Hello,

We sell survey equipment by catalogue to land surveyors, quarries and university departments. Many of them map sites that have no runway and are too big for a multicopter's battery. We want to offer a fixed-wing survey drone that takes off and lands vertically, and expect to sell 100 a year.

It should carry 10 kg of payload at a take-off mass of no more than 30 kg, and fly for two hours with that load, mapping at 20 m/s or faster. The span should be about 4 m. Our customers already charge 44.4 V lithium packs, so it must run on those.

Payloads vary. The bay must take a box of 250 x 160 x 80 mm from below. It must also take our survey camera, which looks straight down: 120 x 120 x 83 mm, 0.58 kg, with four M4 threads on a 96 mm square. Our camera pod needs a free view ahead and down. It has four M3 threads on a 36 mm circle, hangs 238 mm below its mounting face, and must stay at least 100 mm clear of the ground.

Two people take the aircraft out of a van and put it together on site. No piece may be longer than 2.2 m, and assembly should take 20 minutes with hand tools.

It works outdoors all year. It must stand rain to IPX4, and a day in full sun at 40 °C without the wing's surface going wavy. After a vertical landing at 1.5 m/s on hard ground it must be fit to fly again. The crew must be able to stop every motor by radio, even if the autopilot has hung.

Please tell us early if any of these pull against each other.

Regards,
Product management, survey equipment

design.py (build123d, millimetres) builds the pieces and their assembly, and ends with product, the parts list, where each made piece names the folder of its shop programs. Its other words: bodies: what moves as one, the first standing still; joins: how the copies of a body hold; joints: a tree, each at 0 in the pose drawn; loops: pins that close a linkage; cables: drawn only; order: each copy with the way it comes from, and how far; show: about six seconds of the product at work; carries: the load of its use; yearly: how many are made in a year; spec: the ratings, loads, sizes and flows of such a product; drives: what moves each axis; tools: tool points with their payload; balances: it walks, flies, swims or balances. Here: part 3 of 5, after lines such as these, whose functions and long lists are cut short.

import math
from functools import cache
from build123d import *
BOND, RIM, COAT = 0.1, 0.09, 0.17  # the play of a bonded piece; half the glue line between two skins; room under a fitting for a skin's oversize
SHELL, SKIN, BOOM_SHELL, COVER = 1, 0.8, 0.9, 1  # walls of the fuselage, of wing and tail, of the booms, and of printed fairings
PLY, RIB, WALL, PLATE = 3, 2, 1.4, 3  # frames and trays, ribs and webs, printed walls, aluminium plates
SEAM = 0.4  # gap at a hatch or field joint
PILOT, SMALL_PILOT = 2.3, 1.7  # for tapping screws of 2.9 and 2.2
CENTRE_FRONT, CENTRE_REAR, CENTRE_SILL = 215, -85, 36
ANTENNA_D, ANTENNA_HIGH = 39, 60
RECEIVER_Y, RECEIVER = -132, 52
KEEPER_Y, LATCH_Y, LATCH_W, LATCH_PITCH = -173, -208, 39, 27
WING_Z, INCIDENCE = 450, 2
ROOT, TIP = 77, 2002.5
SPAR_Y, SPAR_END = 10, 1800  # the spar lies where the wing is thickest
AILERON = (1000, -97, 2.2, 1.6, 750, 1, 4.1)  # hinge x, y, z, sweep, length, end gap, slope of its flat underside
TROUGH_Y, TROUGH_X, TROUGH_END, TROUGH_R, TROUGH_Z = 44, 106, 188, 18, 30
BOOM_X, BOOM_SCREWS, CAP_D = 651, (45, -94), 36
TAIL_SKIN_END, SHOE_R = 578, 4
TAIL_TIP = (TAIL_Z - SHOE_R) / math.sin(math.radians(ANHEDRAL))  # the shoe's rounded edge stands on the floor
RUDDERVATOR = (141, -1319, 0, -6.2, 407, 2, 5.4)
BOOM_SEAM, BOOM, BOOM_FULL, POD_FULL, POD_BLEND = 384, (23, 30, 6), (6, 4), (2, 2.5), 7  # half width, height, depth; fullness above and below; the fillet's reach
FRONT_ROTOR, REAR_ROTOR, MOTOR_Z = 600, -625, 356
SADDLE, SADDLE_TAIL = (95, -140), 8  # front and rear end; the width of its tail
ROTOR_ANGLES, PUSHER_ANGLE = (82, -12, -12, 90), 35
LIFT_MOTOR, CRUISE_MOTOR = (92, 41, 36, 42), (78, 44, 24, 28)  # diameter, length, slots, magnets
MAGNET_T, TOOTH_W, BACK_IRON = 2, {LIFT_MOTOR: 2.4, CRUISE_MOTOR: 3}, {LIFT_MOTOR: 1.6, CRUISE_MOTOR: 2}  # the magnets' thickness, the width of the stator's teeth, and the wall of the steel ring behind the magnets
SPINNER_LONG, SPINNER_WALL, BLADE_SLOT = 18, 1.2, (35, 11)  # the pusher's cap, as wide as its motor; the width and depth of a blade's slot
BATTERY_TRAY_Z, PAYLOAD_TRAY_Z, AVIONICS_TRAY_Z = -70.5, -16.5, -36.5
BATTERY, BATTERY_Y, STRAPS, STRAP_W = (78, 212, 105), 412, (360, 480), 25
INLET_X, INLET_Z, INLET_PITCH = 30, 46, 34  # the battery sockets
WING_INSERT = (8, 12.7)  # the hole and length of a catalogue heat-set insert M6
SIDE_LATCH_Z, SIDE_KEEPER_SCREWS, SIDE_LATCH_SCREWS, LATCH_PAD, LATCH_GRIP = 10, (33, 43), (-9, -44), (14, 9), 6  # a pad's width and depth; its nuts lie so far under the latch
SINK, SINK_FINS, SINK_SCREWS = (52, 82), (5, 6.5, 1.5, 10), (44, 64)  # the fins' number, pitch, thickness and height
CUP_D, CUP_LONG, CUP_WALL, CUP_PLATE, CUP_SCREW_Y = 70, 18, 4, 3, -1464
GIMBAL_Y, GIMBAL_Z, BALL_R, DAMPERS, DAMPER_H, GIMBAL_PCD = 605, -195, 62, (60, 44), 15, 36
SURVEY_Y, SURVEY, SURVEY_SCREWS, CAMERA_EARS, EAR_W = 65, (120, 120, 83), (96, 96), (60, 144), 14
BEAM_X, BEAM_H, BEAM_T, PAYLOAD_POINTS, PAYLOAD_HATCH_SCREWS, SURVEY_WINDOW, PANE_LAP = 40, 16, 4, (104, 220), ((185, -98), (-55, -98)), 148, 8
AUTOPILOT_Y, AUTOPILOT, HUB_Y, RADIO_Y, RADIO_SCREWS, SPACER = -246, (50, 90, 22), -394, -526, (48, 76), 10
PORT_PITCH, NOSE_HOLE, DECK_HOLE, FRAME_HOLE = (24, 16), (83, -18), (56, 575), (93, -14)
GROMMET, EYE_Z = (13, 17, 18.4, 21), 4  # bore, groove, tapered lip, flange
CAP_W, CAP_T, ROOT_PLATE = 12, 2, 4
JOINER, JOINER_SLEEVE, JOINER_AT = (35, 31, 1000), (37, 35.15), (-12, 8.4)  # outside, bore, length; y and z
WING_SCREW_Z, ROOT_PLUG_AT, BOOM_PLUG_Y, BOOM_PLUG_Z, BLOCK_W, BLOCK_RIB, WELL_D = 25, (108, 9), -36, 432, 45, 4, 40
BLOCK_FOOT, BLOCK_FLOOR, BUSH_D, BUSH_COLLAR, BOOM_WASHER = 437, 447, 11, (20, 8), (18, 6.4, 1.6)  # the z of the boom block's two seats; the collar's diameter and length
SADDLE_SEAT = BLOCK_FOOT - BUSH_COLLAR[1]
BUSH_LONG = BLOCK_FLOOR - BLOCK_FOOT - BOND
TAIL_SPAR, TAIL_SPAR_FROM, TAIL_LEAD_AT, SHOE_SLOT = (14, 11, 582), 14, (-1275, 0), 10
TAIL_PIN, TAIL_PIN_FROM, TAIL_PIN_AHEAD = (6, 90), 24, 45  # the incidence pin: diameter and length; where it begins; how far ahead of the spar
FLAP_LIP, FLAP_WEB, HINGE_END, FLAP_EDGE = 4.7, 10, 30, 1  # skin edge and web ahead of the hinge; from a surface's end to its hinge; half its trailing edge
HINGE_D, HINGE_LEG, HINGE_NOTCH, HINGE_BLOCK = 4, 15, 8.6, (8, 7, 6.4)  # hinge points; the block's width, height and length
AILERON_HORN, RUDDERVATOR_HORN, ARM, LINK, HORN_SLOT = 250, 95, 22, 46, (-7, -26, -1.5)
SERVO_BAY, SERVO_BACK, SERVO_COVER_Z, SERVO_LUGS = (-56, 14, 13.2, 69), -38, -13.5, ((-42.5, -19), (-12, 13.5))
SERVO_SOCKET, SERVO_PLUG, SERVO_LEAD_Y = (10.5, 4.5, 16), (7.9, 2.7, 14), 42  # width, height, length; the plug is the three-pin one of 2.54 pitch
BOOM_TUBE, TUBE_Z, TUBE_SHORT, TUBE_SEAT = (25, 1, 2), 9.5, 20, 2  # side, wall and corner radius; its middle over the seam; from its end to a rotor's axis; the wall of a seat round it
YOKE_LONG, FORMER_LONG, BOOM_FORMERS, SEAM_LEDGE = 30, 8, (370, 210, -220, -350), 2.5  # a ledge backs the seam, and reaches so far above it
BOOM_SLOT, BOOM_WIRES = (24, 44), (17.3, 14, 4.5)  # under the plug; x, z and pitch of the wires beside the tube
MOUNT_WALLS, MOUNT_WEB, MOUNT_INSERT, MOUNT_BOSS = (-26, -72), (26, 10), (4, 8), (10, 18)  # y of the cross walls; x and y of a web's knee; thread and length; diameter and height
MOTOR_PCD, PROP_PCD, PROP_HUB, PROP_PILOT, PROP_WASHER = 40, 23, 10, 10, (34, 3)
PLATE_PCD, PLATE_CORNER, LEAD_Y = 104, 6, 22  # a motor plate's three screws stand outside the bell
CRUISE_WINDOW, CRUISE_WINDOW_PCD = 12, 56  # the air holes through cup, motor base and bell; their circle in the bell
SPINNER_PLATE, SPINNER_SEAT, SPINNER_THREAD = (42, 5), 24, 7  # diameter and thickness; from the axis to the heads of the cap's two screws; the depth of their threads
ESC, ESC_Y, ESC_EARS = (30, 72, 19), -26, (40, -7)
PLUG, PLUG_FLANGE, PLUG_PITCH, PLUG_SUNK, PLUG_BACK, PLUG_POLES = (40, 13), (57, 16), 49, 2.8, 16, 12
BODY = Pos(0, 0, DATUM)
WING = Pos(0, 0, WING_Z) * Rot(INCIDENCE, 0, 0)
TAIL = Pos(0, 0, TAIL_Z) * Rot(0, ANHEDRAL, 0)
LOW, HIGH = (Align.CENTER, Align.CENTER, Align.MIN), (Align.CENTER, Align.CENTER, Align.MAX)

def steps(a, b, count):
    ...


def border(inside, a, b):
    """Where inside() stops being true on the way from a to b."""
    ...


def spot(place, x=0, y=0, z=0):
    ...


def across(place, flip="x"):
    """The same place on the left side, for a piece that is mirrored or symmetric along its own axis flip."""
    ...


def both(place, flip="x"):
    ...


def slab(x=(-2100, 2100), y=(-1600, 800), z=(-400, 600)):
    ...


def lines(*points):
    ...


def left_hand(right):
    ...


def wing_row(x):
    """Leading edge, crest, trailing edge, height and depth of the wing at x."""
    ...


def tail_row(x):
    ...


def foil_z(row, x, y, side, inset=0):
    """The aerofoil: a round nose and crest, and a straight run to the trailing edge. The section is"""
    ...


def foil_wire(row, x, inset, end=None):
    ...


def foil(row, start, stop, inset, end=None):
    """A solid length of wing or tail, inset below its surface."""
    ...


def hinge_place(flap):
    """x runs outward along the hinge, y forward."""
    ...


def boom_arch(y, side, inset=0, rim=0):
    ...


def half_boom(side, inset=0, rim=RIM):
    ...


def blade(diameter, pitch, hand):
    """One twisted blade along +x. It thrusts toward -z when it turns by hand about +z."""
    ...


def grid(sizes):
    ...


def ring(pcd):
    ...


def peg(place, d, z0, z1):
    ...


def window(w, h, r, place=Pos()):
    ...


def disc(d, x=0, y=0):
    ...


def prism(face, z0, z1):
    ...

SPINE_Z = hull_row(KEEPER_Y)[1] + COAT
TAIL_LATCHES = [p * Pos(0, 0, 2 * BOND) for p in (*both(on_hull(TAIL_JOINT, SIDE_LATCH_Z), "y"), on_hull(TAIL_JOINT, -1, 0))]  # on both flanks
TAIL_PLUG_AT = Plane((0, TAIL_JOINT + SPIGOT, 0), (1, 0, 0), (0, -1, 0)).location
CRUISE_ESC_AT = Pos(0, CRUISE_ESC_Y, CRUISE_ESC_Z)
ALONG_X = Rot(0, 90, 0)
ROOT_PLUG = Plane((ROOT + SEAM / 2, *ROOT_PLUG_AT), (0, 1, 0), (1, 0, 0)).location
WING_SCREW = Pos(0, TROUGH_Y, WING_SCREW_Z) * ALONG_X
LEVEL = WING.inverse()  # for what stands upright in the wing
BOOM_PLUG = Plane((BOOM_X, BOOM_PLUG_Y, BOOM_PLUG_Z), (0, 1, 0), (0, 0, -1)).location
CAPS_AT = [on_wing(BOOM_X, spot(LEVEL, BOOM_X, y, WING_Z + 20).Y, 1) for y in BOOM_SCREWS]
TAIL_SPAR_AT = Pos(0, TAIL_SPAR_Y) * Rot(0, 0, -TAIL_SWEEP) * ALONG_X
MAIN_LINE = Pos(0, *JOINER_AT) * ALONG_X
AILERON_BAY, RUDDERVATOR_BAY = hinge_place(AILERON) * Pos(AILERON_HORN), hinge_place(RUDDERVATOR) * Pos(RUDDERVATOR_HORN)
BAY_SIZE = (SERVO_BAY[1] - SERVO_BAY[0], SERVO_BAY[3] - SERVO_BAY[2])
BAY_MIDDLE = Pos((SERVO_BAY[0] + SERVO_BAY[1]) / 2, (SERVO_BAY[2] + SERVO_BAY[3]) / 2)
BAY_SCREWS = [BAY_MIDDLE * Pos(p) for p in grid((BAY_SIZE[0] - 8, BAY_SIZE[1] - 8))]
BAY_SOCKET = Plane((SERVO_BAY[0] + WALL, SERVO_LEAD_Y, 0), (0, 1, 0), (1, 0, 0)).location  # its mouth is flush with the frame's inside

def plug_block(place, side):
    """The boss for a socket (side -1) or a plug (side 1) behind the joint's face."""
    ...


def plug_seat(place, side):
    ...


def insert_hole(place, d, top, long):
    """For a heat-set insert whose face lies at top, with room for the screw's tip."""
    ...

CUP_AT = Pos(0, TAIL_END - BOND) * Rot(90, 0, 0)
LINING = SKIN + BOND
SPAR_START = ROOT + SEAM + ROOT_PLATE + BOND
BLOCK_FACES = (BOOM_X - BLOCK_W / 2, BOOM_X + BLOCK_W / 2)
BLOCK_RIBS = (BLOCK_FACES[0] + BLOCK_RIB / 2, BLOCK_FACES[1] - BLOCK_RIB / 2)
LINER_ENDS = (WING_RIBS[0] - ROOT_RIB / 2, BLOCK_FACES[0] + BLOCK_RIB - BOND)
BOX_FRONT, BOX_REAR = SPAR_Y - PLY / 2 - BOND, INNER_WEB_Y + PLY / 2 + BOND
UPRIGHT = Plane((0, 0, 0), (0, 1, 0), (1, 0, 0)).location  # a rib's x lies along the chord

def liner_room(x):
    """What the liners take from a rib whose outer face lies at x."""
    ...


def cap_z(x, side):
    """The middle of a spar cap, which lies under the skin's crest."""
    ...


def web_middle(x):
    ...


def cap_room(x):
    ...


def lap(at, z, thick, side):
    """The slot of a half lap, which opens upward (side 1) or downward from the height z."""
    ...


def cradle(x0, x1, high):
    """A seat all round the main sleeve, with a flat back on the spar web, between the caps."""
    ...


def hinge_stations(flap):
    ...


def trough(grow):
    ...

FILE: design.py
@cache
def make_right_root_block():
    """The wing's end, with the sleeve's inner cradle, the wing screw's trough and the seat of the plug. The screw's boss bears on the centre section."""
    face, rear, far = ROOT + SEAM, CENTRE_REAR + 7, LINER_ENDS[0] - BOND
    with BuildPart() as piece:
        add([slab((face, face + ROOT_PLATE), (rear, 200), (-30, 50)), trough(2.5), peg(WING_SCREW, 15, face, TROUGH_X), plug_block(ROOT_PLUG, 1)])
        add(foil(wing_row, face - 2, TROUGH_END + 10, LINING, rear - 5), mode=Mode.INTERSECT)
        add([peg(WING_SCREW, 14, ROOT, face + 1), cradle(face + 1, far, 41)])
        add([trough(0), peg(WING_SCREW, 6.6, 0, TROUGH_X + 1), peg(MAIN_LINE, JOINER_SLEEVE[0] + 2 * BOND, 0, far + 1), *plug_seat(ROOT_PLUG, 1)], mode=Mode.SUBTRACT)
        with BuildSketch(Plane.YZ.offset(face)), Locations((-54, 9), (42, 0)):
            SlotOverall(32, 18)
        extrude(amount=ROOT_PLATE, mode=Mode.SUBTRACT)
    return piece.part


@cache
def make_right_boom_block():
    """Two ribs that cross the spar, with a well for each boom screw and the seat of the socket between them. A foot under each well stands through the skin."""
    x0, x1 = BLOCK_FACES
    screws, socket = [LEVEL * Pos(BOOM_X, y) for y in BOOM_SCREWS], LEVEL * BOOM_PLUG
    with BuildPart() as piece:
        add([slab((x - BLOCK_RIB / 2, x + BLOCK_RIB / 2), (BOX_REAR, 84), (-30, 50)) for x in BLOCK_RIBS])
        add([*(peg(p, WELL_D, WING_Z - 30, WING_Z + 50) for p in screws), socket * slab((-33, 33), (-WELL_D / 2, WELL_D / 2), (0, -9))])
        add(foil(wing_row, x0 - 3, x1 + 3, LINING, BOX_REAR - 5), mode=Mode.INTERSECT)
        add([socket * prism(window(66, 24, 2), -14, -SEAM / 2), *(peg(p, BUSH_COLLAR[0], BLOCK_FOOT, BLOCK_FLOOR) for p in screws)])
        add([*plug_seat(socket, -1), *(peg(p, CAP_D - 3, -6, 3) for p in CAPS_AT), *(peg(p, CAP_D + 0.6, -1.5, 3) for p in CAPS_AT)], mode=Mode.SUBTRACT)
        add([s for p in screws for s in (peg(p, 30, BLOCK_FLOOR, WING_Z + 50), peg(p, BUSH_D + 2 * BOND, 400, 500))], mode=Mode.SUBTRACT)
        with BuildSketch(Plane.YZ.offset(x0 - 1)):
            add(liner_room(LINER_ENDS[1]))
        extrude(amount=LINER_ENDS[1] + 2 * BOND - x0 + 1, mode=Mode.SUBTRACT)
        for x, cables in zip(BLOCK_RIBS, (window(38, 19, 8, Pos(BOOM_PLUG_Y, 11.5)), window(36, 12, 5.9, Pos(BOOM_PLUG_Y + 2, 6)))):
            with BuildSketch(Plane.YZ.offset(x)):
                add([*cap_room(x + BLOCK_RIB / 2), lap(SPAR_Y, web_middle(x), PLY, -1), cables])
            extrude(amount=BLOCK_RIB / 2 + 0.3, both=True, mode=Mode.SUBTRACT)
    return piece.part


def servo_frame(row, bay):
    """It ties the two skins together round the servo, and stands out of the lower one to take the cover."""
    x = bay.position.X
    with BuildPart() as piece:
        with BuildSketch(Plane(bay * Pos(0, 0, SERVO_COVER_Z))):
            with Locations(BAY_MIDDLE):
                RectangleRounded(*BAY_SIZE, 4)
                RectangleRounded(BAY_SIZE[0] - 2 * WALL, BAY_SIZE[1] - 2 * WALL, 3, mode=Mode.SUBTRACT)
            with Locations(*BAY_SCREWS):
                Circle(3.4)
        extrude(amount=45)
        (ax, ay), (bx, by) = SERVO_LUGS
        add([bay * slab((SERVO_BAY[0] + 1, ax + 3.5), (LINK + ay - 4, LINK + ay + 4), (1, 30)), bay * slab((bx - 4, bx + 4), (LINK + by - 3.5, SERVO_BAY[3] - 1), (1, 30))])
        add(slab(z=(2, 60)) - foil(row, x - 65, x + 35, LINING, bay.position.Y - 5), mode=Mode.SUBTRACT)
        add([*(peg(bay * p, SMALL_PILOT, SERVO_COVER_Z, SERVO_COVER_Z + 8) for p in BAY_SCREWS), *(peg(bay * Pos(u, LINK + v), SMALL_PILOT, 0, 7) for u, v in SERVO_LUGS)], mode=Mode.SUBTRACT)
        add(bay * BAY_SOCKET * prism(window(SERVO_SOCKET[0] + 3, SERVO_SOCKET[1] + 3, 1), -6, -1))
        add(bay * BAY_SOCKET * prism(window(SERVO_SOCKET[0] + 2 * BOND, SERVO_SOCKET[1] + 2 * BOND, 0.5), -7, 1), mode=Mode.SUBTRACT)
    return piece.part


@cache
def make_right_wing_servo_frame():
    return servo_frame(wing_row, AILERON_BAY)


@cache
def make_right_tail_servo_frame():
    return servo_frame(tail_row, RUDDERVATOR_BAY)


def make_servo_cover():
    with BuildPart() as piece:
        with BuildSketch():
            with Locations(BAY_MIDDLE):
                RectangleRounded(*BAY_SIZE, 4)
            with Locations(*BAY_SCREWS):
                Circle(1.2, mode=Mode.SUBTRACT)
            with Locations((0, LINK)):
                SlotOverall(28, 4, rotation=90, mode=Mode.SUBTRACT)
        extrude(amount=0.5, both=True)
    return piece.part


@cache
def make_right_tail_shoe():
    """The tail stands on its edge, and the spar's end sits in it. Its spigot is slotted through where the spar lies close under the skins."""
    x = TAIL_SKIN_END + 2 * BOND
    lead, _, trail, *_ = tail_row(TAIL_TIP)
    with BuildPart() as piece:
        add(Solid.make_loft([foil_wire(tail_row, s, 0) for s in steps(x, TAIL_TIP, 5)]))
        add(peg(Plane((TAIL_TIP, 0, 0), (1, 0, 0), (0, 1, 0)).location, 2 * SHOE_R + 0.02, trail + 60, lead - 22))
        with Locations((TAIL_TIP, trail + 60), (TAIL_TIP, lead - 22)):
            Sphere(SHOE_R - 0.2)
        add(foil(tail_row, x - 10, x + 1, LINING + BOND, trail + 45))
        add(peg(TAIL_SPAR_AT, TAIL_SPAR[0] + 2 * BOND, 500, TAIL_SPAR_FROM + TAIL_SPAR[2] + 0.3), mode=Mode.SUBTRACT)
        add(TAIL_SPAR_AT * slab((-20, 20), (-SHOE_SLOT / 2, SHOE_SLOT / 2), (500, 600)) & slab((500, x)), mode=Mode.SUBTRACT)
    return piece.part


def make_left_root_block():
    return left_hand(make_right_root_block())


def make_left_boom_block():
    return left_hand(make_right_boom_block())


def make_left_wing_servo_frame():
    return left_hand(make_right_wing_servo_frame())


def make_left_tail_servo_frame():
    return left_hand(make_right_tail_servo_frame())


def make_left_tail_shoe():
    return left_hand(make_right_tail_shoe())


# ---------------------------------------------------------------- control surfaces

def flap_section(row, flap, x):
    """Radius and height of the round nose, and y and z of the trailing edge, at x along the hinge."""
    place = hinge_place(flap)
    p = spot(place, x)
    top, bottom = (foil_z(row, p.X, p.Y, s) for s in (1, -1))
    chord = border(lambda c: (q := spot(place, x, -c)).Y > row(q.X)[2], 0, 150)
    r, z, slope = (top - bottom) / 2 - 0.1, (top + bottom) / 2 - flap[2], math.radians(flap[6])
    return r, z, -chord, z - r / math.cos(slope) + chord * math.tan(slope) + FLAP_EDGE


def flap_tilt(row, flap):
    """The turn about x and y that lays its underside level."""
    inner, outer = (z - r for r, z, *_ in (flap_section(row, flap, x) for x in (0, flap[4])))
    return flap[6], round(math.degrees(math.atan((outer - inner) / flap[4])), 3), 0


def flap_wire(row, flap, x):
    r, z, y_end, z_end = (a + (b - a) * x / flap[4] for a, b in zip(flap_section(row, flap, 0), flap_section(row, flap, flap[4])))
    middle, ends = Vector(x, 0, z), [Vector(x, y_end, z_end + s * FLAP_EDGE) for s in (1, -1)]
    touch = [middle + ((e - middle).normalized() * r).rotate(Axis.X, -s * math.degrees(math.acos(r / (e - middle).length))) for e, s in zip(ends, (1, -1))]
    return Wire([Edge.make_three_point_arc(touch[0], middle + Vector(0, r, 0), touch[1]), *lines(touch[1], ends[1], ends[0], touch[0])])


def hinge_droop(row, flap):
    """The moving legs of the hinges point at the trailing edge."""
    return Rot(-math.degrees(math.atan(flap[2] / flap_section(row, flap, flap[4] / 2)[2])), 0, 0)


def flap_pockets(flap, horn):
    """The slot for the horn and the notches for the hinges: a point on the slot's floor or, for a notch, on the hinge's axis, and its outline about that point."""
    front, rear, floor = HORN_SLOT
    slot = window(RIB + 2 * BOND, front - rear + 2 * RIB, RIB / 2 + 0.05, Pos(0, (rear - front) / 2))
    return [((horn, front, floor), slot), *(((x, 0, 0), window(HINGE_NOTCH, 20, 1.6, Pos(0, 5.7))) for x in hinge_stations(flap))]


def control_surface(row, flap, horn):
    with BuildPart() as piece:
        add(Solid.make_loft([flap_wire(row, flap, x) for x in steps(0, flap[4], 3)]))
        for k, (at, pocket) in enumerate(flap_pockets(flap, horn)):
            add(Pos(at) * Rot(*flap_tilt(row, flap)).inverse() * prism(pocket, -15, 15 if k else 0), mode=Mode.SUBTRACT)
        add([peg(Pos(x) * hinge_droop(row, flap) * Rot(90, 0, 0), HINGE_D + BOND, 0, HINGE_LEG + 1) for x in hinge_stations(flap)], mode=Mode.SUBTRACT)
    return piece.part


@cache
def make_right_aileron():
    return control_surface(wing_row, AILERON, AILERON_HORN)


@cache
def make_right_ruddervator():
    return control_surface(tail_row, RUDDERVATOR, RUDDERVATOR_HORN)


def make_left_aileron():
    return left_hand(make_right_aileron())


def make_left_ruddervator():
    return left_hand(make_right_ruddervator())


def make_horn():
    front, rear, floor = HORN_SLOT
    with BuildPart() as piece:
        with BuildSketch():
            Polygon((front, floor - BOND), (rear, floor - BOND), (rear, -9), (-2.5, -ARM - 3.5), (3, -ARM + 3), (front, -10), align=None)
            with Locations((0, -ARM)):
                Circle(4.5)
                Circle(1.55, mode=Mode.SUBTRACT)
        extrude(amount=RIB / 2, both=True)
    return piece.part


# ---------------------------------------------------------------- booms and pods

BOOM_ENDS = (REAR_ROTOR + TUBE_SHORT, FRONT_ROTOR - TUBE_SHORT)
BOOM_LINING, POST_D, PLATE_Z = BOOM_SHELL + BOND, 2 * WING_INSERT[0], MOTOR_Z + PLATE - BOOM_SEAM
PLATE_SCREWS = [tuple(Vector(0, PLATE_PCD / 2).rotate(Axis.Z, a))[:2] for a in (0, 120, 240)]
ESC_SCREWS = [(s * ESC_EARS[0] / 2, ESC_Y + ESC_EARS[1]) for s in (1, -1)]


def boom_wire(y, inset):
    return Wire([boom_arch(y, 1, inset), boom_arch(y, -1, inset)])


def plain_boom(inset, y0, y1):
    return Solid.extrude(Pos(0, y0) * Face(boom_wire(0, inset)), (0, y1 - y0, 0))


def tube_solid(y0, y1, grow):
    side, _, r = BOOM_TUBE
    return Solid.extrude(window(side + 2 * grow, side + 2 * grow, r + grow, Plane((0, y0, TUBE_Z), (1, 0, 0), (0, 1, 0))), (0, y1 - y0, 0))


def tube_mouth(y, inward):
    """The lead-in of a seat for the tube."""
    return Solid.make_loft([tube_solid(at, at + 1, grow).faces().sort_by(Axis.Y)[0].outer_wire() for at, grow in ((y, BOND + 0.5), (y + inward * 0.6, 0))])


def plate_outline(grow):  # with a tongue under the controller's foot
    with BuildSketch() as outline:
        corners = RegularPolygon(PLATE_PCD / 2 + 2 * (PLATE_CORNER + grow), 3, rotation=90)
        fillet(corners.vertices(), PLATE_CORNER + grow)
        with Locations((0, ESC_Y + ESC_EARS[1])):
            RectangleRounded(ESC_EARS[0] + 10 + 2 * grow, 28 + 2 * grow, 8 + grow)
    return outline.sketch.face()


def motor_window():  # the drive goes in from below as one
    with BuildSketch() as opening:
        Circle(LIFT_MOTOR[0] / 2 + 2)
        add(plate_outline(1))
        with Locations((0, ESC_Y)):
            RectangleRounded(ESC[0] + 3, ESC[1] + 3, 4)
    return opening.sketch.face()


def boom_cuts(side):  # on top, the ways for posts and wires; under each pod, the drive's window and two slots for the controller's cooling air
    if side > 0:
        return [window(*BOOM_SLOT, 4, Pos(0, BOOM_PLUG_Y)), *(disc(POST_D + 1, 0, y) for y in BOOM_SCREWS)]
    return [pod * cut for pod in (Pos(0, FRONT_ROTOR), Pos(0, REAR_ROTOR) * Rot(0, 0, 180)) for cut in (motor_window(), *(window(32, 7, 3.4, Pos(0, y)) for y in (-80, -92)))]


def boom_shell(side):
    with BuildPart() as piece:
        add(half_boom(side))
        add(half_boom(side, BOOM_SHELL, -0.3), mode=Mode.SUBTRACT)
        with BuildSketch():
            add(boom_cuts(side))
        extrude(amount=side * 80, mode=Mode.SUBTRACT)
    return piece.part


def make_boom_top():
    """One skin from nose to tail: the boom's ridge runs out into both pods."""
    return boom_shell(1)


def make_boom_bottom():
    return boom_shell(-1)


def make_boom_tube():  # it bears the rotors' thrust, 110 MPa at the most; the wires run beside it
    with BuildPart() as piece:
        add(tube_solid(*BOOM_ENDS, 0))
        add(tube_solid(*BOOM_ENDS, -BOOM_TUBE[1]), mode=Mode.SUBTRACT)
    return piece.part


def boom_collar(long):
    """It goes all round the tube, carries both skins and backs their seam; the wires lie on its ledges."""
    with BuildPart() as piece:
        add(plain_boom(BOOM_LINING, -long / 2, long / 2))
        add([slab((s * (BOOM_TUBE[0] / 2 + TUBE_SEAT), s * 40), z=(SEAM_LEDGE, 60)) for s in (1, -1)], mode=Mode.SUBTRACT)
        add([tube_solid(-long, long, BOND), *(tube_mouth(s * long / 2, -s) for s in (1, -1))], mode=Mode.SUBTRACT)
    return piece.part


def make_boom_former():
    return boom_collar(FORMER_LONG)


def make_boom_yoke():  # its post stands through skin and saddle, and a boom screw draws it against the wing's bush
    (hole, long), top = WING_INSERT, SADDLE_SEAT - BOOM_SEAM
    with BuildPart() as piece:
        add([boom_collar(YOKE_LONG), peg(Pos(), POST_D, BOOM[1] - 4, top)])
        chamfer(piece.faces().sort_by(Axis.Z)[-1].edges(), 0.5)
        add([peg(Pos(), hole, top - long, top), peg(Pos(), 6.4, top - long - 4.5, top)], mode=Mode.SUBTRACT)
    return piece.part


def motor_mount(rotor, end):
    """A socket on the tube's end, two cross walls that carry the pod's skins, and two webs that meet at the outer boss. The motor plate bears on its three bosses"""
    (near, far), (x, knee), (wide, high) = MOUNT_WALLS, MOUNT_WEB, MOUNT_BOSS
    pod, mouth = Rot(0, 0, 90 - 90 * end) * Pos(0, -rotor), far - RIB / 2
    room = pod * Solid.make_loft([boom_wire(rotor + end * y, BOOM_LINING) for y in steps(far - 4, PLATE_PCD / 2 + 4, 22)])
    webs = lambda g: Face(Wire.make_polygon([(-x - g, far, 0), (x + g, far, 0), (x + g, knee + g / 2, 0), (0, PLATE_PCD / 2 + 2 * g, 0), (-x - g, knee + g / 2, 0)]))
    with BuildPart() as piece:
        add([prism(webs(WALL) - webs(0), PLATE_Z + 2, TUBE_Z + 8), *(slab((-70, 70), (y - RIB / 2, y + RIB / 2), (PLATE_Z + 2, 40)) for y in MOUNT_WALLS)])
        add(tube_solid(mouth, WALL - TUBE_SHORT, BOND + WALL))
        add(room, mode=Mode.INTERSECT)
        add([peg(Pos(p), wide, PLATE_Z, PLATE_Z + high) for p in PLATE_SCREWS])
        add([tube_solid(mouth - 1, -TUBE_SHORT, BOND), tube_solid(mouth, 0, -1.2), tube_mouth(mouth, 1)], mode=Mode.SUBTRACT)
        with BuildSketch(Plane.XZ):  # the ways for the controller and its air, and for the wires
            with Locations((0, PLATE_Z + ESC[2] + 0.5)):
                RectangleRounded(ESC[0] + 4, 40, 2, align=(Align.CENTER, Align.MAX))
            with Locations((0, BOOM_WIRES[1])), GridLocations(2 * BOOM_WIRES[0] + 1, 0, 2, 1):
                SlotOverall(16, 6.6, rotation=90)
        extrude(amount=-mouth + 1, mode=Mode.SUBTRACT)
        add([s for p in PLATE_SCREWS for s in insert_hole(Pos(*p, PLATE_Z) * Rot(180, 0, 0), MOUNT_INSERT[0], 0, MOUNT_INSERT[1])], mode=Mode.SUBTRACT)
    return piece.part


def make_front_mount():
    return motor_mount(FRONT_ROTOR, 1)


def make_rear_mount():
    return motor_mount(REAR_ROTOR, -1)


@cache
def make_right_saddle():
    """A streamlined pylon between the wing and the boom, which holds the boom's plug. The bushes' collars enter its two columns before the plug does, and seat on the yokes' posts."""
    front, rear = SADDLE
    flank = ((SADDLE_TAIL / 2, rear), (BOOM[0] - 3, BOOM_SCREWS[1]), (BOOM[0] - 3, front))
    floor, screws = BOOM_SEAM + BOOM[1], [Pos(BOOM_X, y) for y in BOOM_SCREWS]
    shank, pilot, rim = POST_D / 2 + BOND, BUSH_COLLAR[0] / 2 + 0.15, BLOCK_FOOT - SEAM
    bore = turned((0, floor - 1), (shank, floor - 1), (shank, SADDLE_SEAT - SEAM), (pilot, SADDLE_SEAT - SEAM), (pilot, rim - 0.8), (pilot + 0.8, rim), (0, rim))
    with BuildPart() as piece:
        with BuildSketch(Plane.XY.offset(floor - 3)) as plan:
            Polygon(*((BOOM_X + x, y) for x, y in (*flank, *((-x, y) for x, y in flank[::-1]))), align=None)
            for (_, y), r in zip(flank, (3.5, 50, 18)):
                fillet(plan.vertices().filter_by_position(Axis.Y, y - BOND, y + BOND), r)
        extrude(amount=38)
        with BuildSketch(Plane.XY.offset(floor + WALL)):
            offset(plan.sketch_local, -COVER)
        extrude(amount=40, mode=Mode.SUBTRACT)
        add([*(peg(p, BUSH_COLLAR[0] + 5, floor, rim) for p in screws), BOOM_PLUG * slab((-33, 33), (-12, 12), (SEAM / 2, BOOM_PLUG_Z - floor))])
        add([WING * foil(wing_row, BOOM_X - 30, BOOM_X + 30, -BOND), WING * slab(z=(0.3, 60)), Pos(BOOM_X, 0, BOOM_SEAM) * plain_boom(-COAT, rear - 1, front + 1)], mode=Mode.SUBTRACT)
        add([*(p * bore for p in screws), *plug_seat(BOOM_PLUG, 1), BOOM_PLUG * prism(window(BOOM_SLOT[1], BOOM_SLOT[0] + 2, 4), PLUG_BACK - 2, PLUG_BACK + 6)], mode=Mode.SUBTRACT)
    return piece.part


def make_left_saddle():
    return left_hand(make_right_saddle())


def make_boom_bush():  # its collar lies between yoke and boom block, so that thrust passes in bearing alone; the screw's washer carries the hanging boom
    with BuildPart() as piece:
        Cylinder(BUSH_COLLAR[0] / 2, BUSH_COLLAR[1], align=HIGH)
        Cylinder(BUSH_D / 2, BUSH_LONG, align=LOW)
        chamfer([e for k in (0, -1) for e in piece.faces().sort_by(Axis.Z)[k].edges()], 0.5)
        Cylinder(3.3, 3 * BUSH_LONG, mode=Mode.SUBTRACT)
    return piece.part


def make_motor_plate():  # the controller's foot sheds heat into it, and the motor's bell draws air along the controller and past its edges
    with BuildPart() as piece:
        with BuildSketch():
            add(plate_outline(0))
            add([disc(16), window(17, 9, 4, Pos(0, LEAD_Y))], mode=Mode.SUBTRACT)
            add([*(disc(4.5, *p) for p in (*ring(MOTOR_PCD), *PLATE_SCREWS)), *(disc(3, *p) for p in ESC_SCREWS)], mode=Mode.SUBTRACT)
        extrude(amount=PLATE / 2, both=True)
    return piece.part


SPINNER_SCREWS = [Rot(0, 0, a) * Pos(0, 0, SPINNER_PLATE[1] / 2) * Rot(-90, 0, 0) for a in (0, 180)]  # on the plate; z points outward, between the blades


def make_spinner_plate():  # it clamps the pusher, and carries the cap
    r, thick = SPINNER_PLATE[0] / 2, SPINNER_PLATE[1]
    with BuildPart() as piece:
        Cylinder(r, thick, align=LOW)
        chamfer(piece.faces().sort_by(Axis.Z)[-1].edges(), 0.5)
        with BuildSketch():
            add([disc(PROP_PILOT), *(disc(3.4, *p) for p in ring(PROP_PCD))])
        extrude(amount=thick, mode=Mode.SUBTRACT)
        add([s for p in SPINNER_SCREWS for s in (peg(p, 3, r - SPINNER_THREAD, r), peg(p, 2.5, 0, r))], mode=Mode.SUBTRACT)
    return piece.part


def make_spinner():
    """A plain cap that carries the motor's cylinder on over the pusher's hub. z = 0 is the bell's face. A ring inside centres it on the plate."""
    r, pilot, lid = CRUISE_MOTOR[0] / 2, SPINNER_PLATE[0] / 2 + BOND, SPINNER_LONG - SPINNER_WALL
    screws = [Pos(0, 0, PROP_HUB) * p for p in SPINNER_SCREWS]
    with BuildPart() as piece:
        add(turned((r - SPINNER_WALL, SEAM), (r, SEAM), (r, SPINNER_LONG), (0, SPINNER_LONG), (0, lid), (r - SPINNER_WALL, lid)))
        fillet(piece.faces().sort_by(Axis.Z)[-1].edges(), 1)
        add([peg(Pos(), 2 * (pilot + WALL), PROP_HUB + 1, lid), *(peg(p, 9, 0, r - 0.8) for p in screws)])
        add(turned((0, 0), (pilot + 0.5, 0), (pilot + 0.5, PROP_HUB + 1), (pilot, PROP_HUB + 1.5), (pilot, lid), (0, lid)), mode=Mode.SUBTRACT)
        add([s for p in screws for s in (peg(p, 3.4, 0, r), peg(p, 6.2, SPINNER_SEAT, r + 1))], mode=Mode.SUBTRACT)
        with BuildSketch(Plane.YZ):
            RectangleRounded(BLADE_SLOT[0], 2 * BLADE_SLOT[1] - 1, 3)
        extrude(amount=r + 1, both=True, mode=Mode.SUBTRACT)
    return piece.part


def make_propeller_washer():
    with BuildPart() as piece:
        Cylinder(PROP_WASHER[0] / 2, PROP_WASHER[1], align=LOW)
        chamfer(piece.faces().sort_by(Axis.Z)[-1].edges(), 0.5)
        with BuildSketch():
            add([disc(PROP_PILOT), *(disc(3.4, *p) for p in ring(PROP_PCD))])
        extrude(amount=PROP_WASHER[1], mode=Mode.SUBTRACT)
    return piece.part


# ---------------------------------------------------------------- bought units

def turned(*profile):
    return Solid.revolve(Face(Wire.make_polygon([(r, 0, z) for r, z in profile])), 360, Axis.Z)


def motor_sizes(motor):
    """Radius, length, the stator's radius, and where its stack begins and ends. z = 0 is the mounting face."""
    return motor[0] / 2, motor[1], motor[0] / 2 - 5.5, 12, motor[1] - 11


def rotor_radii(motor):
    """The magnets' faces, and the steel ring's bore and outside."""
    face = motor[0] / 2 - 5
    return face, face + MAGNET_T, face + MAGNET_T + BACK_IRON[motor]


def bearing_stations(motor):
    return 4, motor[1] - 16


def phase_ring(motor):
    """The inner radius and the z of the ring in which the coils meet their three leads."""
    _, _, stator, low, _ = motor_sizes(motor)
    return stator - 8, low - 3


def motor_base(motor):
    r, long, stator, low, high = motor_sizes(motor)
    flange = r if motor == CRUISE_MOTOR else 28
    with BuildPart() as piece:
        add(turned((12, 0), (flange, 0), (flange, 7), (15, 7), (15, low), (stator - 12, low), (stator - 12, high), (stator - 14, high), (stator - 14, low + 3),
                   (15, low + 3), (15, long - 10), (12, long - 10), (12, long - 16), (10, long - 16), (10, 10), (12, 10)))
        with Locations(*ring(MOTOR_PCD)):
            Cylinder(2, 7, align=LOW, mode=Mode.SUBTRACT)
        if motor == CRUISE_MOTOR:  # the leads and the tail cone's air come in through the cup
            with PolarLocations(LEAD_Y, 4):
                Cylinder(CRUISE_WINDOW / 2, 7, align=LOW, mode=Mode.SUBTRACT)
    return piece.part

def motor_stator(motor):
    _, _, stator, low, high = motor_sizes(motor)
    with BuildPart() as piece:
        with BuildSketch(Plane.XY.offset(low)):
            Circle(stator - 9.5)
            with PolarLocations(stator - 5.5, motor[2]):
                Rectangle(10, TOOTH_W[motor])
            with PolarLocations(stator - 0.6, motor[2]):
                Rectangle(1.2, 4.4 * stator / motor[2])
            Circle(stator - 12, mode=Mode.SUBTRACT)
        extrude(amount=high - low)
    return piece.part


def motor_winding(motor):
    _, _, stator, low, high = motor_sizes(motor)
    root, tip = stator - 9.1, stator - 1.5  # a coil widens with its slots
    bore, face = phase_ring(motor)
    with BuildPart() as piece:
        with BuildSketch(Plane.XY.offset(low - 2)), PolarLocations(0, motor[2]):
            Polygon(*((r, s * 2.7 * r / motor[2]) for r, s in ((root, -1), (tip, -1), (tip, 1), (root, 1))), align=None)
        extrude(amount=high - low + 4)
        with Locations((0, 0, (low + high) / 2)), PolarLocations((root + tip) / 2, motor[2]):
            Box(8, TOOTH_W[motor], high - low, mode=Mode.SUBTRACT)
        add(turned((bore, face), (bore + 3, face), (bore + 3, face + 1.5), (bore, face + 1.5)))
    return piece.part


def motor_magnets(motor):
    (*_, low, high), (face, bore, seat) = motor_sizes(motor), rotor_radii(motor)
    with BuildPart() as piece:
        add(turned((bore, low), (seat, low), (seat, high), (bore, high)))
        with Locations((0, 0, low)), PolarLocations(face, motor[3]):
            Box(MAGNET_T + BOND, 5.2 * face / motor[3], high - low, align=(Align.MIN, Align.CENTER, Align.MIN))
    return piece.part


def motor_bell(motor):
    """With its shaft, the collar that takes the thrust, the steel ring's seat, and the propeller's pilot."""
    (r, long, *_, high), seat, edge = motor_sizes(motor), rotor_radii(motor)[2], 1.5 if motor == LIFT_MOTOR else 0.3
    with BuildPart() as piece:
        add(turned((0, 1), (7.5, 1), (7.5, 3.95), (5.98, 3.95), (5.98, long - 9.95), (7.5, long - 9.95), (7.5, long - 9), (16, long - 9), (19, long - 3), (r - 2, long - 5),
                   (r - 2, high), (seat, high), (seat, 8), (r, 8), (r, long - edge), (r - edge, long), (PROP_PILOT / 2 - 0.03, long), (PROP_PILOT / 2 - 0.03, long + 5), (0, long + 5)))
        with Locations((0, 0, long)):
            with Locations(*ring(PROP_PCD)):
                Cylinder(1.5, 9, align=HIGH, mode=Mode.SUBTRACT)
            if motor == LIFT_MOTOR:  # cooling windows
                with PolarLocations(r * 0.68, 8):
                    Cylinder(8.5, 8, align=HIGH, mode=Mode.SUBTRACT)
            else:  # the spinner draws the air through them, and throws it out beside the blades
                with PolarLocations(CRUISE_WINDOW_PCD / 2, 8):
                    Cylinder(CRUISE_WINDOW / 2, 8, align=HIGH, mode=Mode.SUBTRACT)
    return piece.part


def make_motor_bearing():  # size 6901
    with BuildPart() as piece:
        add(turned((6, 0), (7.9, 0), (7.9, 0.4), (10.3, 0.4), (10.3, 0), (12, 0), (12, 6), (10.3, 6), (10.3, 5.6), (7.9, 5.6), (7.9, 6), (6, 6)))
    return piece.part


def propeller(size, hand):
    with BuildPart() as piece:
        Cylinder(21, PROP_HUB, align=LOW)
        with PolarLocations(0, 2):
            add(blade(*size, hand))
        with BuildSketch():
            add([disc(PROP_PILOT), *(disc(3.2, *p) for p in ring(PROP_PCD))])
        extrude(amount=PROP_HUB, mode=Mode.SUBTRACT)
    return piece.part


def make_controller():
    w, long, high = ESC
    with BuildPart() as piece:
        with BuildSketch(Plane.XY.offset(3)):
            RectangleRounded(w, long, 3)
        extrude(amount=high - 3)
        with Locations((0, -22, high)), GridLocations(4, 0, 7, 1):
            Box(2, 26, 4, align=HIGH, mode=Mode.SUBTRACT)
        with BuildSketch(), Locations((0, ESC_EARS[1])):
            SlotCenterToCenter(ESC_EARS[0], 8)
            with Locations((0, -4)):  # the foot that carries its transistors
                RectangleRounded(w, 20, 2)
            with GridLocations(ESC_EARS[0], 0, 2, 1):
                Circle(1.7, mode=Mode.SUBTRACT)
        extrude(amount=3)
    return piece.part


def make_servo():
    """Its origin lies on the output's axis, in the plane of the arm."""
    with BuildPart() as piece:
        with BuildSketch(Plane.YZ.offset(SERVO_BACK)), Locations((-9, 0)):
            RectangleRounded(36, 15, 2)
        extrude(amount=33)
        with BuildSketch():
            for (x, y), angle in zip(SERVO_LUGS, (0, 90)):
                with Locations(Pos(x, y) * Rot(0, 0, angle)):
                    SlotCenterToCenter(3, 6)
                    with Locations((4 - 8 * bool(angle), 0)):
                        Rectangle(6, 6)
                    Circle(1.2, mode=Mode.SUBTRACT)
        extrude(amount=1, both=True)
        add(peg(ALONG_X, 6.06, -14, 0), mode=Mode.SUBTRACT)
    return piece.part


def make_servo_arm():
    """The output shaft, with its 25-tooth spline inside the arm. z is its axis, and the arm points along -y."""
    with BuildPart() as piece:
        with BuildSketch():
            Circle(5)
            Polygon((-4.9, 0), (-3.4, -ARM), (3.4, -ARM), (4.9, 0), align=None)
            with Locations((0, -ARM)):
                Circle(3.5)
                Circle(1.55, mode=Mode.SUBTRACT)
        extrude(amount=1, both=True)
        add([peg(Pos(), 6, -13.9, 0), peg(Pos(), 9, -4.9, 0)])
    return piece.part


def make_link_ball():
    with BuildPart() as piece:
        Sphere(3.2)
        Box(8, 8, 5, mode=Mode.INTERSECT)
        Cylinder(1.52, 6, mode=Mode.SUBTRACT)
    return piece.part


def make_ball_link():
    with BuildPart() as piece:
        Cylinder(4.2, 3.6)
        add(Rot(-90, 0, 0) * turned((0, 3), (1.7, 3), (1.8, 6), (2.6, 8), (2.6, 17), (1.5, 17), (1.5, 7), (0, 7)))
        Sphere(3.24, mode=Mode.SUBTRACT)
    return piece.part


def make_hinge_leg():
    with BuildPart() as piece:
        add([peg(ALONG_X, 6, -1.5, 1.5), slab((-1.5, 1.5), (0, 3.4), (-1.9, 1.9)), peg(Rot(-90, 0, 0), HINGE_D, 3.2, FLAP_WEB + 8)])
        add(peg(ALONG_X, 2.06, -2, 2), mode=Mode.SUBTRACT)
    return piece.part


def make_hinge_fork():
    with BuildPart() as piece:
        add([peg(ALONG_X, 6, -3.2, 3.2), slab((-3.2, 3.2), (-4.1, 0), (-2.1, 2.1)), peg(Rot(90, 0, 0), HINGE_D, 3.5, HINGE_LEG)])
        add(slab((-1.55, 1.55), (-3.1, 5), (-5, 5)), mode=Mode.SUBTRACT)
        add(peg(ALONG_X, 2, -3, 3))
    return piece.part


def make_servo_socket():
    with BuildPart() as piece:
        add(prism(window(*SERVO_SOCKET[:2], 0.5), -SERVO_SOCKET[2], 0))
        add(prism(window(*SERVO_PLUG[:2], 0.3), -9, 0), mode=Mode.SUBTRACT)
    return piece.part


def make_servo_plug():
    with BuildPart() as piece:
        add(prism(window(SERVO_PLUG[0] + 0.04, SERVO_PLUG[1] + 0.04, 0.32), -8.9, SERVO_PLUG[2] - 8.9))
    return piece.part


def connector(side):
    """A blind-mate socket (side -1) or plug (side 1), keyed by its D shape, which has a tapered tip and more play than the joint's pilots; z = 0 is the joint's face."""
    key = lambda g: Face(Wire.make_polygon([(-17.5 - g, -4 - g, 0), (17.5 + g, -4 - g, 0), (15.5 + g, 4 + g, 0), (-15.5 - g, 4 + g, 0)]))
    with BuildPart() as piece:
        add([prism(window(*PLUG, 2), side * 0.3, side * PLUG_BACK), prism(window(*PLUG_FLANGE, 3), side * PLUG_SUNK, side * (PLUG_SUNK + 2))])
        add([peg(Pos(s * PLUG_PITCH / 2), 3.2, -6, 6) for s in (1, -1)], mode=Mode.SUBTRACT)
        if side > 0:
            add([prism(key(0), -5.5, 1), Solid.make_loft([Pos(0, 0, z) * key(g).outer_wire() for z, g in ((-5.5, 0), (-7, -0.8))])])
        else:
            add(prism(key(0.4), -7.5, 0), mode=Mode.SUBTRACT)
    return piece.part


def make_battery():
    w, long, high = BATTERY
    with BuildPart() as piece:
        with BuildSketch(Plane.XZ):
            RectangleRounded(w, high, 4, align=(Align.CENTER, Align.MIN))
        extrude(amount=long / 2, both=True)
        with BuildSketch(Plane.XY.offset(high)), Locations((0, 12)):  # the protection board's housing
            RectangleRounded(34, 44, 4)
        extrude(amount=15)
    return piece.part


STRAP_T = 1.5
PACKS_Z = BATTERY_TRAY_Z + PLY / 2


def make_strap():
    w, high = 2 * BATTERY[0] + 1, BATTERY[2] + PLY
    with BuildPart() as piece:
        with BuildSketch(Plane.XZ), Locations((0, high / 2 - PLY)):
            RectangleRounded(w + 2 * STRAP_T, high + 2 * STRAP_T, 2)
            Rectangle(w, high, mode=Mode.SUBTRACT)
        extrude(amount=STRAP_W / 2, both=True)
    return piece.part


def make_battery_socket():
    with BuildPart() as piece:
        add([prism(window(INLET_PITCH + 9, 15, 3), 0, 2.5), prism(window(22.6, 11.6, 1.5), -14, 4)])
        add([prism(window(19, 8.5, 1), -6, 4), *(peg(Pos(s * INLET_PITCH / 2), 3.2, -1, 3) for s in (1, -1))], mode=Mode.SUBTRACT)
    return piece.part


def make_battery_plug():
    with BuildPart() as piece:
        add([prism(window(19.04, 8.54, 1), -5.9, 5), prism(window(22.6, 11.6, 2), 4.05, 30)])
    return piece.part


def make_antenna():
    with BuildPart() as piece:
        Cylinder(ANTENNA_D / 2, ANTENNA_HIGH, align=LOW)
        fillet(piece.faces().sort_by(Axis.Z)[-1].edges(), 4)
        Cylinder(4, 14, align=HIGH)
    return piece.part


def make_receiver():
    with BuildPart() as piece:
        with BuildSketch():
            RectangleRounded(RECEIVER, RECEIVER, 11)
        extrude(amount=18)
        chamfer(piece.faces().sort_by(Axis.Z)[-1].edges(), 5)
    return piece.part


def make_hatch_keeper():
    with BuildPart() as piece:
        add([prism(window(LATCH_W, 13, 2), 0, 1.5), prism(window(18, 13, 2), 0, 6)])
        add([slab((-6.2, 6.2), (-7, 2), (2.4, 4.5)), *(peg(Pos(s * LATCH_PITCH / 2), 3.2, 0, 2) for s in (1, -1))], mode=Mode.SUBTRACT)
    return piece.part


def make_hatch_latch():
    with BuildPart() as piece:
        add([prism(window(LATCH_W, 24, 2, Pos(0, 3)), 0, 1.5), prism(window(18, 24, 2, Pos(0, 3)), 0, 2.4)])
        add([peg(Pos(s * LATCH_PITCH / 2), 3.2, 0, 3) for s in (1, -1)], mode=Mode.SUBTRACT)
    return piece.part


def make_hatch_latch_wing():
    """The latch's bolt, with its butterfly handle folded flat."""
    with BuildPart() as piece:
        add([slab((-6, 6), (-4, KEEPER_Y - LATCH_Y + 1), (2.4, 4.4)), peg(Pos(0, 12), 10, 3, 6.5)])
        with BuildSketch(Plane.XY.offset(5.5)), Locations((0, 15)):
            Polygon((0, -3), (16, -9), (18, 0), (16, 9), (0, 3), (-16, 9), (-18, 0), (-16, -9), align=None)
        extrude(amount=1.2)
    return piece.part


def make_side_keeper():
    with BuildPart() as piece:
        add([prism(window(42, 11, 2, Pos(27)), 0, 1.2), prism(window(5, 7, 1, Pos(8.6)), 0, 5)])
        add([peg(Pos(x), 3.2, 0, 2) for x in SIDE_KEEPER_SCREWS], mode=Mode.SUBTRACT)
    return piece.part


def make_side_latch():
    """Shut past its centre, with the bail behind the keeper's hook."""
    with BuildPart() as piece:
        add([prism(window(44, 11, 2, Pos(-26)), 0, 1.2), prism(window(25, 10, 2, Pos(-26.5)), 0, 5.5)])
        add(prism(window(33.6, 11.5, 1.5, Pos(-4.2)) - window(30.2, 8.5, 0.4, Pos(-4)), 2.6, 4.2))
        add([peg(Pos(x), 3.2, 0, 2) for x in SIDE_LATCH_SCREWS], mode=Mode.SUBTRACT)
    return piece.part


def make_grommet():
    bore, groove, lip, flange = (d / 2 for d in GROMMET)
    with BuildPart() as piece:
        add(turned((groove, PLY / 2), (flange, PLY / 2), (flange - 0.7, PLY), (bore + 0.5, PLY), (bore, PLY - 0.5),
                   (bore, -PLY - 1), (groove - 0.4, -PLY - 1), (lip, -PLY / 2), (groove, -PLY / 2)))
    return piece.part


def make_screw_cap():
    with BuildPart() as piece:
        add(turned((0, 0.2), (CAP_D / 2 - 0.6, 0.2), (CAP_D / 2, -0.4), (CAP_D / 2, -1.5), (CAP_D / 2 - 1.1, -1.5), (CAP_D / 2 - 1.1, -4.5), (CAP_D / 2 - 1.8, -5.5), (CAP_D / 2 - 3, -5.5), (CAP_D / 2 - 3, -1.5), (0, -1.5)))
    return piece.part


def make_autopilot():
    w, long, high = AUTOPILOT
    with BuildPart() as piece:
        with BuildSketch():
            RectangleRounded(w, long, 5)
        extrude(amount=high)
        chamfer(piece.faces().sort_by(Axis.Z)[-1].edges(), 1.5)
        with Locations((0, 0, high)), GridLocations(*PORT_PITCH, 2, 5):  # its keyed sockets
            Box(14, 7, 3, align=HIGH, mode=Mode.SUBTRACT)
    return piece.part


def make_radio():
    with BuildPart() as piece:
        add([prism(window(RADIO_SCREWS[0] + 10, RADIO_SCREWS[1] + 9, 4), 0, 2), prism(window(RADIO_SCREWS[0] + 10, RADIO_SCREWS[1] - 9, 3), 0, 19)])
        with Locations((0, -8, 19)), GridLocations(6, 0, 8, 1):
            Box(3, 44, 4, align=HIGH, mode=Mode.SUBTRACT)
        with GridLocations(*RADIO_SCREWS, 2, 2):
            Cylinder(1.6, 6, mode=Mode.SUBTRACT)
    return piece.part


def small_unit(*profile):
    with BuildPart() as piece:
        add(turned(*profile))
    return piece.part


def make_airspeed_sensor():
    with BuildPart() as piece:
        add(prism(window(30, 22, 3), 0, 16))
    return piece.part


PITOT_DROP = 62


def make_pitot():
    with BuildPart() as piece:
        add([peg(Pos(), 8, -PITOT_DROP - 4, 4), Pos(0, 0, -PITOT_DROP) * Rot(-90, 0, 0) * turned((0, 0), (3, 0), (3, 27), (1.2, 32), (0.6, 32), (0.6, 10), (0, 10))])
    return piece.part


def make_survey_camera():
    """Five lenses: one looks straight down, four at a slant."""
    w, long, high = SURVEY
    with BuildPart() as piece:
        with BuildSketch():
            RectangleRounded(w, long, 10)
        extrude(amount=-high)
        with Locations(*grid(SURVEY_SCREWS)):
            Cylinder(2, 10, align=HIGH, mode=Mode.SUBTRACT)
        add([peg(Pos(0, 0, -high), 30, -1, 4), *(peg(Rot(0, 0, a) * Pos(38, 0, -high) * Rot(0, -25, 0), 28, -8, 7) for a in range(0, 360, 90))], mode=Mode.SUBTRACT)
    return piece.part


GIMBAL_TOP = -PLY / 2 - DAMPER_H - PLATE - GIMBAL_Z  # the pod's parts have their origin where its three axes meet
YAW_FACE = GIMBAL_TOP - 40
ALONG_Y = Rot(-90, 0, 0)


def make_gimbal_base():
    with BuildPart() as piece:
        add(peg(Pos(), 54, YAW_FACE, GIMBAL_TOP))
        add([peg(Pos(), 20.06, YAW_FACE, YAW_FACE + 22), *(peg(Pos(p), 3, GIMBAL_TOP - 8, GIMBAL_TOP) for p in ring(GIMBAL_PCD))], mode=Mode.SUBTRACT)
        add(peg(Pos(), 26, YAW_FACE + 18, YAW_FACE + 22), mode=Mode.SUBTRACT)
    return piece.part


def make_gimbal_yaw_arm():
    with BuildPart() as piece:
        with BuildSketch(Plane.YZ):
            arm = Polygon((14, 74), (14, 88), (-104, 88), (-104, 0), (-88, 0), (-88, 74), align=None)
            fillet([v for v in arm.vertices() if v.X < -50 and v.Y > 50], 26)
        extrude(amount=15, both=True)
        add([peg(Pos(), 50, 72, YAW_FACE - 0.5), peg(Pos(), 20, 80, YAW_FACE + 21), peg(Pos(), 25, YAW_FACE + 18.1, YAW_FACE + 21.9), peg(ALONG_Y, 48, -106, -80)])
        add([peg(ALONG_Y, 14.06, -98, -79), peg(ALONG_Y, 20, -98, -94)], mode=Mode.SUBTRACT)
    return piece.part


def make_gimbal_yoke():
    with BuildPart() as piece:
        with BuildSketch():
            outer = Polygon((-62, 0), (-62, -79.5), (62, -79.5), (62, 0), align=None)
            fillet([v for v in outer.vertices() if v.Y < -50], 44)
            Circle(BALL_R + 3, mode=Mode.SUBTRACT)
            with GridLocations(113, 0, 2, 1):
                Rectangle(11, 34, align=(Align.CENTER, Align.MAX))
        extrude(amount=13, both=True)
        add([*(peg(ALONG_X, 52, s * 51, s * 62.5) for s in (1, -1)), peg(ALONG_X, 12, 40, 52), peg(ALONG_X, 12, -40, -52), peg(ALONG_Y, 14, -97, -70), peg(ALONG_Y, 19, -97.9, -94.1)])
    return piece.part


LENSES = [(0, -15, 42), (8, 22, 26), (-20, 21, 13), (-27, 6, 10)]  # x, z, diameter: thermal, zoom, and the rangefinder's two
LENS_FACE = 46


def make_gimbal_ball():
    with BuildPart() as piece:
        Sphere(BALL_R)
        add(slab((-50.5, 50.5), (-70, LENS_FACE), (-70, 70)), mode=Mode.INTERSECT)
        add([*(peg(ALONG_X, 12.06, s * 39.9, s * 52) for s in (1, -1)), *(peg(Pos(x, 0, z) * ALONG_Y, d, LENS_FACE - 6, 60) for x, z, d in LENSES)], mode=Mode.SUBTRACT)
        add(peg(ALONG_Y, 76, LENS_FACE - 8, LENS_FACE - 6), mode=Mode.SUBTRACT)
    return piece.part


def make_gimbal_lenses():
    with BuildPart() as piece:
        add([peg(ALONG_Y, 75.9, LENS_FACE - 7.95, LENS_FACE - 6), *(peg(Pos(x, 0, z) * ALONG_Y, d - 0.1, LENS_FACE - 7, LENS_FACE - 2) for x, z, d in LENSES)])
    return piece.part


# ---------------------------------------------------------------- standard parts

def tube(outside, bore, long):
    return small_unit((bore / 2, 0), (outside / 2, 0), (outside / 2, long), (bore / 2, long))


def joiner(outside, bore, long):
    """Its ends are chamfered to lead it into the sleeves."""
    r, half = outside / 2, long / 2
    return small_unit((bore / 2, -half), (r - 0.5, -half), (r, 1 - half), (r, half - 1), (r - 0.5, half), (bore / 2, half))


def make_tail_pin():
    r, long = TAIL_PIN[0] / 2, TAIL_PIN[1]
    return small_unit((0, 0), (r - 0.5, 0), (r, 0.5), (r, long - 1), (r - 1, long), (0, long))


CAP_LONG = SPAR_END - SPAR_START - 1


def make_spar_cap():
    with BuildPart() as piece:
        Box(CAP_LONG, CAP_W, CAP_T)
    return piece.part


def screw(d, long, head, high, key=0, dome=0):
    tip = 0.12 * d
    with BuildPart() as piece:
        crown = [(head / 2, 0.15 * high), (head / 2 - dome / 3, 0.6 * high), (head / 2 - dome, high)] if dome else [(head / 2, 0.9 * high), (head / 2 - 0.1 * high, high)]
        add(turned((0, -long), (d / 2 - tip, -long), (d / 2, tip - long), (d / 2, 0), (head / 2, 0), *crown, (0, high)))
        with BuildSketch(Plane.XY.offset(high)):
            RegularPolygon(key / 2, 6, major_radius=False)
        extrude(amount=-0.55 * high, mode=Mode.SUBTRACT)
    return piece.part


def cap_screw(d, long):  # ISO 4762
    return screw(d, long, {3: 5.5, 4: 7, 5: 8.5, 6: 10}[d], d, {3: 2.5, 4: 3, 5: 4, 6: 5}[d])


def button_screw(d, long):  # ISO 7380
    return screw(d, long, 1.9 * d, 0.55 * d, {3: 2, 4: 2.5, 5: 3}[d], 0.5 * d)


def tapping_screw(d, long):
    head, high = 1.9 * d, 0.83 * d
    with BuildPart() as piece:
        add(turned((0, -long), (0.1 * d, -long), (d / 2, 0.8 * d - long), (d / 2, 0), (head / 2, 0), (head / 2, 0.55 * high), (0.33 * head, high), (0, high)))
        with Locations((0, 0, high)), PolarLocations(0, 2, angular_range=180):
            Box(0.5 * head, 0.25 * d, 0.5 * high, align=HIGH, mode=Mode.SUBTRACT)
    return piece.part


def nut(d, flats, high, collar=0):
    with BuildPart() as piece:
        with BuildSketch():
            RegularPolygon(flats / 2, 6, major_radius=False)
        extrude(amount=high)
        Cylinder(0.45 * flats, high + collar, align=LOW)
        Cylinder(d / 2, high + collar, align=LOW, mode=Mode.SUBTRACT)
    return piece.part


def dowel(d, long):  # ISO 2338
    return small_unit((0, 0), (0.4 * d, 0), (d / 2, 0.6), (d / 2, long - 0.6), (0.4 * d, long), (0, long))


def insert(d, hole, long):  # as it sits, with its knurl melted into the wall
    return small_unit((d / 2, 0), (d / 2, -long), (hole / 2, -long), (hole / 2, 0))


# ---------------------------------------------------------------- where the copies lie; the right one comes first

def each(places, *inner):
    return [p * q for p in places for q in inner]


def sides(*places, flip="x"):
    return [*places, *(across(p, flip) for p in places)]


def standing(y):
    return BODY * Pos(0, y) * Rot(90, 0, 0)


def cap_place(side):
    x = (SPAR_START + SPAR_END) / 2
    return WING * Pos(x, SPAR_Y, cap_z(x, side)) * Rot(0, -math.degrees(math.atan2(cap_z(SPAR_END, side) - cap_z(SPAR_START, side), SPAR_END - SPAR_START)), 0)


FLIP, ON_EDGE = Rot(180, 0, 0), Rot(90, 0, 0)
WINGS, TAILS = both(WING), both(TAIL)
# The four control surfaces: ailerons, then ruddervators
FLAP_AT = [*both(WING * hinge_place(AILERON)), *both(TAIL * hinge_place(RUDDERVATOR))]
BAYS = [WING * AILERON_BAY, TAIL * RUDDERVATOR_BAY]


def at_bays(*inner, flip="x"):
    return [p for bay in BAYS for p in sides(*(bay * q for q in inner), flip=flip)]


SERVOS_AT, SERVO_SOCKETS_AT = at_bays(Pos(0, LINK), flip="z"), at_bays(BAY_SOCKET)
ARMS_AT, HORNS_AT = at_bays(Pos(0, LINK) * UPRIGHT), at_bays(UPRIGHT, flip="z")
EYES = [Pos(3.5, y, -ARM) * UPRIGHT for y in (0, LINK)]  # at the horn, and at the servo's arm
BALLS_AT, LINKS_AT = at_bays(*EYES), at_bays(EYES[0] * Rot(0, 0, -90), EYES[1] * Rot(0, 0, 90))
LINK_SCREWS_AT, LINK_NUTS_AT = each(BALLS_AT, Pos(0, 0, 2.5)), each(BALLS_AT, Pos(0, 0, -4.5) * FLIP)
RODS_AT = at_bays(Pos(3.5, LINK - 8, -ARM) * ALONG_Y)
SERVO_SCREWS_AT = at_bays(*(Pos(x, LINK + y, -1) * FLIP for x, y in SERVO_LUGS))
COVERS_AT, COVER_SCREWS_AT = at_bays(Pos(0, 0, SERVO_COVER_Z - 0.5), flip="z"), at_bays(*(p * Pos(0, 0, SERVO_COVER_Z - 1) * FLIP for p in BAY_SCREWS))
HINGES_AT = [p for at, flap in ((WING, AILERON), (TAIL, RUDDERVATOR)) for p in sides(*(at * hinge_place(flap) * Pos(x) for x in hinge_stations(flap)))]
FORKS_AT = [p * hinge_droop(wing_row, AILERON) if k < 6 else p for k, p in enumerate(HINGES_AT)]
# The four lift drives: front right, front left, rear right, rear left
PODS_AT = [*both(Pos(BOOM_X, FRONT_ROTOR, MOTOR_Z)), *both(Pos(BOOM_X, REAR_ROTOR, MOTOR_Z) * Rot(0, 0, 180))]
BOOMS_AT, MOUNTS_AT = both(Pos(BOOM_X, 0, BOOM_SEAM)), each(PODS_AT, Pos(0, 0, BOOM_SEAM - MOTOR_Z))
HANDS = (-1, 1, 1, -1)  # diagonal rotors turn the same way
MOTORS_AT = [*each(PODS_AT, FLIP), BODY * CUP_AT * Pos(0, 0, CUP_PLATE)]
BELLS_AT = [*(p * Rot(0, 0, -a) for p, a in zip(MOTORS_AT, ROTOR_ANGLES)), MOTORS_AT[4] * Rot(0, 0, PUSHER_ANGLE)]
PROPS_AT = [p * Pos(0, 0, m[1]) for p, m in zip(BELLS_AT, [LIFT_MOTOR] * 4 + [CRUISE_MOTOR])]
PROP_SCREWS_AT, PUSHER_SCREWS_AT = (each(at, *(Pos(*p, PROP_HUB + plate[1]) for p in ring(PROP_PCD))) for at, plate in ((PROPS_AT[:4], PROP_WASHER), (PROPS_AT[4:], SPINNER_PLATE)))
SPINNER_SCREWS_AT = [PROPS_AT[4] * Pos(0, 0, PROP_HUB) * p * Pos(0, 0, SPINNER_SEAT) for p in SPINNER_SCREWS]
MOTOR_SCREWS_AT = each(MOTORS_AT, *(Pos(*p, -PLATE) * FLIP for p in ring(MOTOR_PCD)))
ESCS_AT = [*each(PODS_AT, Pos(0, ESC_Y, PLATE)), BODY * CRUISE_ESC_AT]
ESC_SCREWS_AT = each(ESCS_AT, *(Pos(s * ESC_EARS[0] / 2, ESC_EARS[1], 3) for s in (1, -1)))
SINK_SCREWS_AT = [ESCS_AT[4] * Pos(*p, -PLATE) * FLIP for p in grid(SINK_SCREWS)]
SURVEY_AT = BODY * Pos(0, SURVEY_Y, PAYLOAD_TRAY_Z - PLY / 2 - PLATE)
PLATE_SCREWS_AT, EAR_SCREWS_AT = each(PODS_AT, *(Pos(p) * FLIP for p in PLATE_SCREWS)), [SURVEY_AT * Pos(p) * FLIP for p in grid(CAMERA_EARS)]
ANCHORS_AT = [SURVEY_AT * Pos(*p, PLATE + PLY) for p in (*grid(CAMERA_EARS), *grid(PAYLOAD_POINTS))]
# The five field joints: wing roots, booms, tail
PLUGS_AT = [*both(WING * ROOT_PLUG), *both(BOOM_PLUG), BODY * TAIL_PLUG_AT]
SOCKET_SCREWS_AT, PLUG_SCREWS_AT = (each(PLUGS_AT, *(turn * Pos(s * PLUG_PITCH / 2, 0, -PLUG_SUNK) for s in (1, -1))) for turn in (Pos(), FLIP))
BOOM_BUSHES_AT, BOOM_WASHERS_AT = (sides(*(Pos(BOOM_X, y, z) for y in BOOM_SCREWS)) for z in (BLOCK_FOOT, BLOCK_FLOOR))
YOKES_AT, FORMERS_AT = (each(BOOMS_AT, *(Pos(0, y) for y in ys)) for ys in (BOOM_SCREWS, BOOM_FORMERS))
SCREW_CAPS_AT, WING_SCREWS_AT, WASHER_T = sides(*each([WING], *CAPS_AT)), both(WING * WING_SCREW * Pos(0, 0, TROUGH_X)), 1.6
SIDE_LATCHES_AT = each([BODY], *TAIL_LATCHES)
SIDE_SCREWS_AT = each(SIDE_LATCHES_AT, *(Pos(x, 0, 1.2) for x in (*SIDE_KEEPER_SCREWS, *SIDE_LATCH_SCREWS)))
SIDE_NUTS_AT = each(SIDE_SCREWS_AT, Pos(0, 0, -1.2 - LATCH_GRIP) * FLIP)
KEEPER_AT, LATCH_AT = (BODY * Pos(0, y, SPINE_Z) for y in (KEEPER_Y, LATCH_Y))
LATCH_SCREWS_AT = each([KEEPER_AT, LATCH_AT], *(Pos(s * LATCH_PITCH / 2, 0, 1.5) for s in (1, -1)))
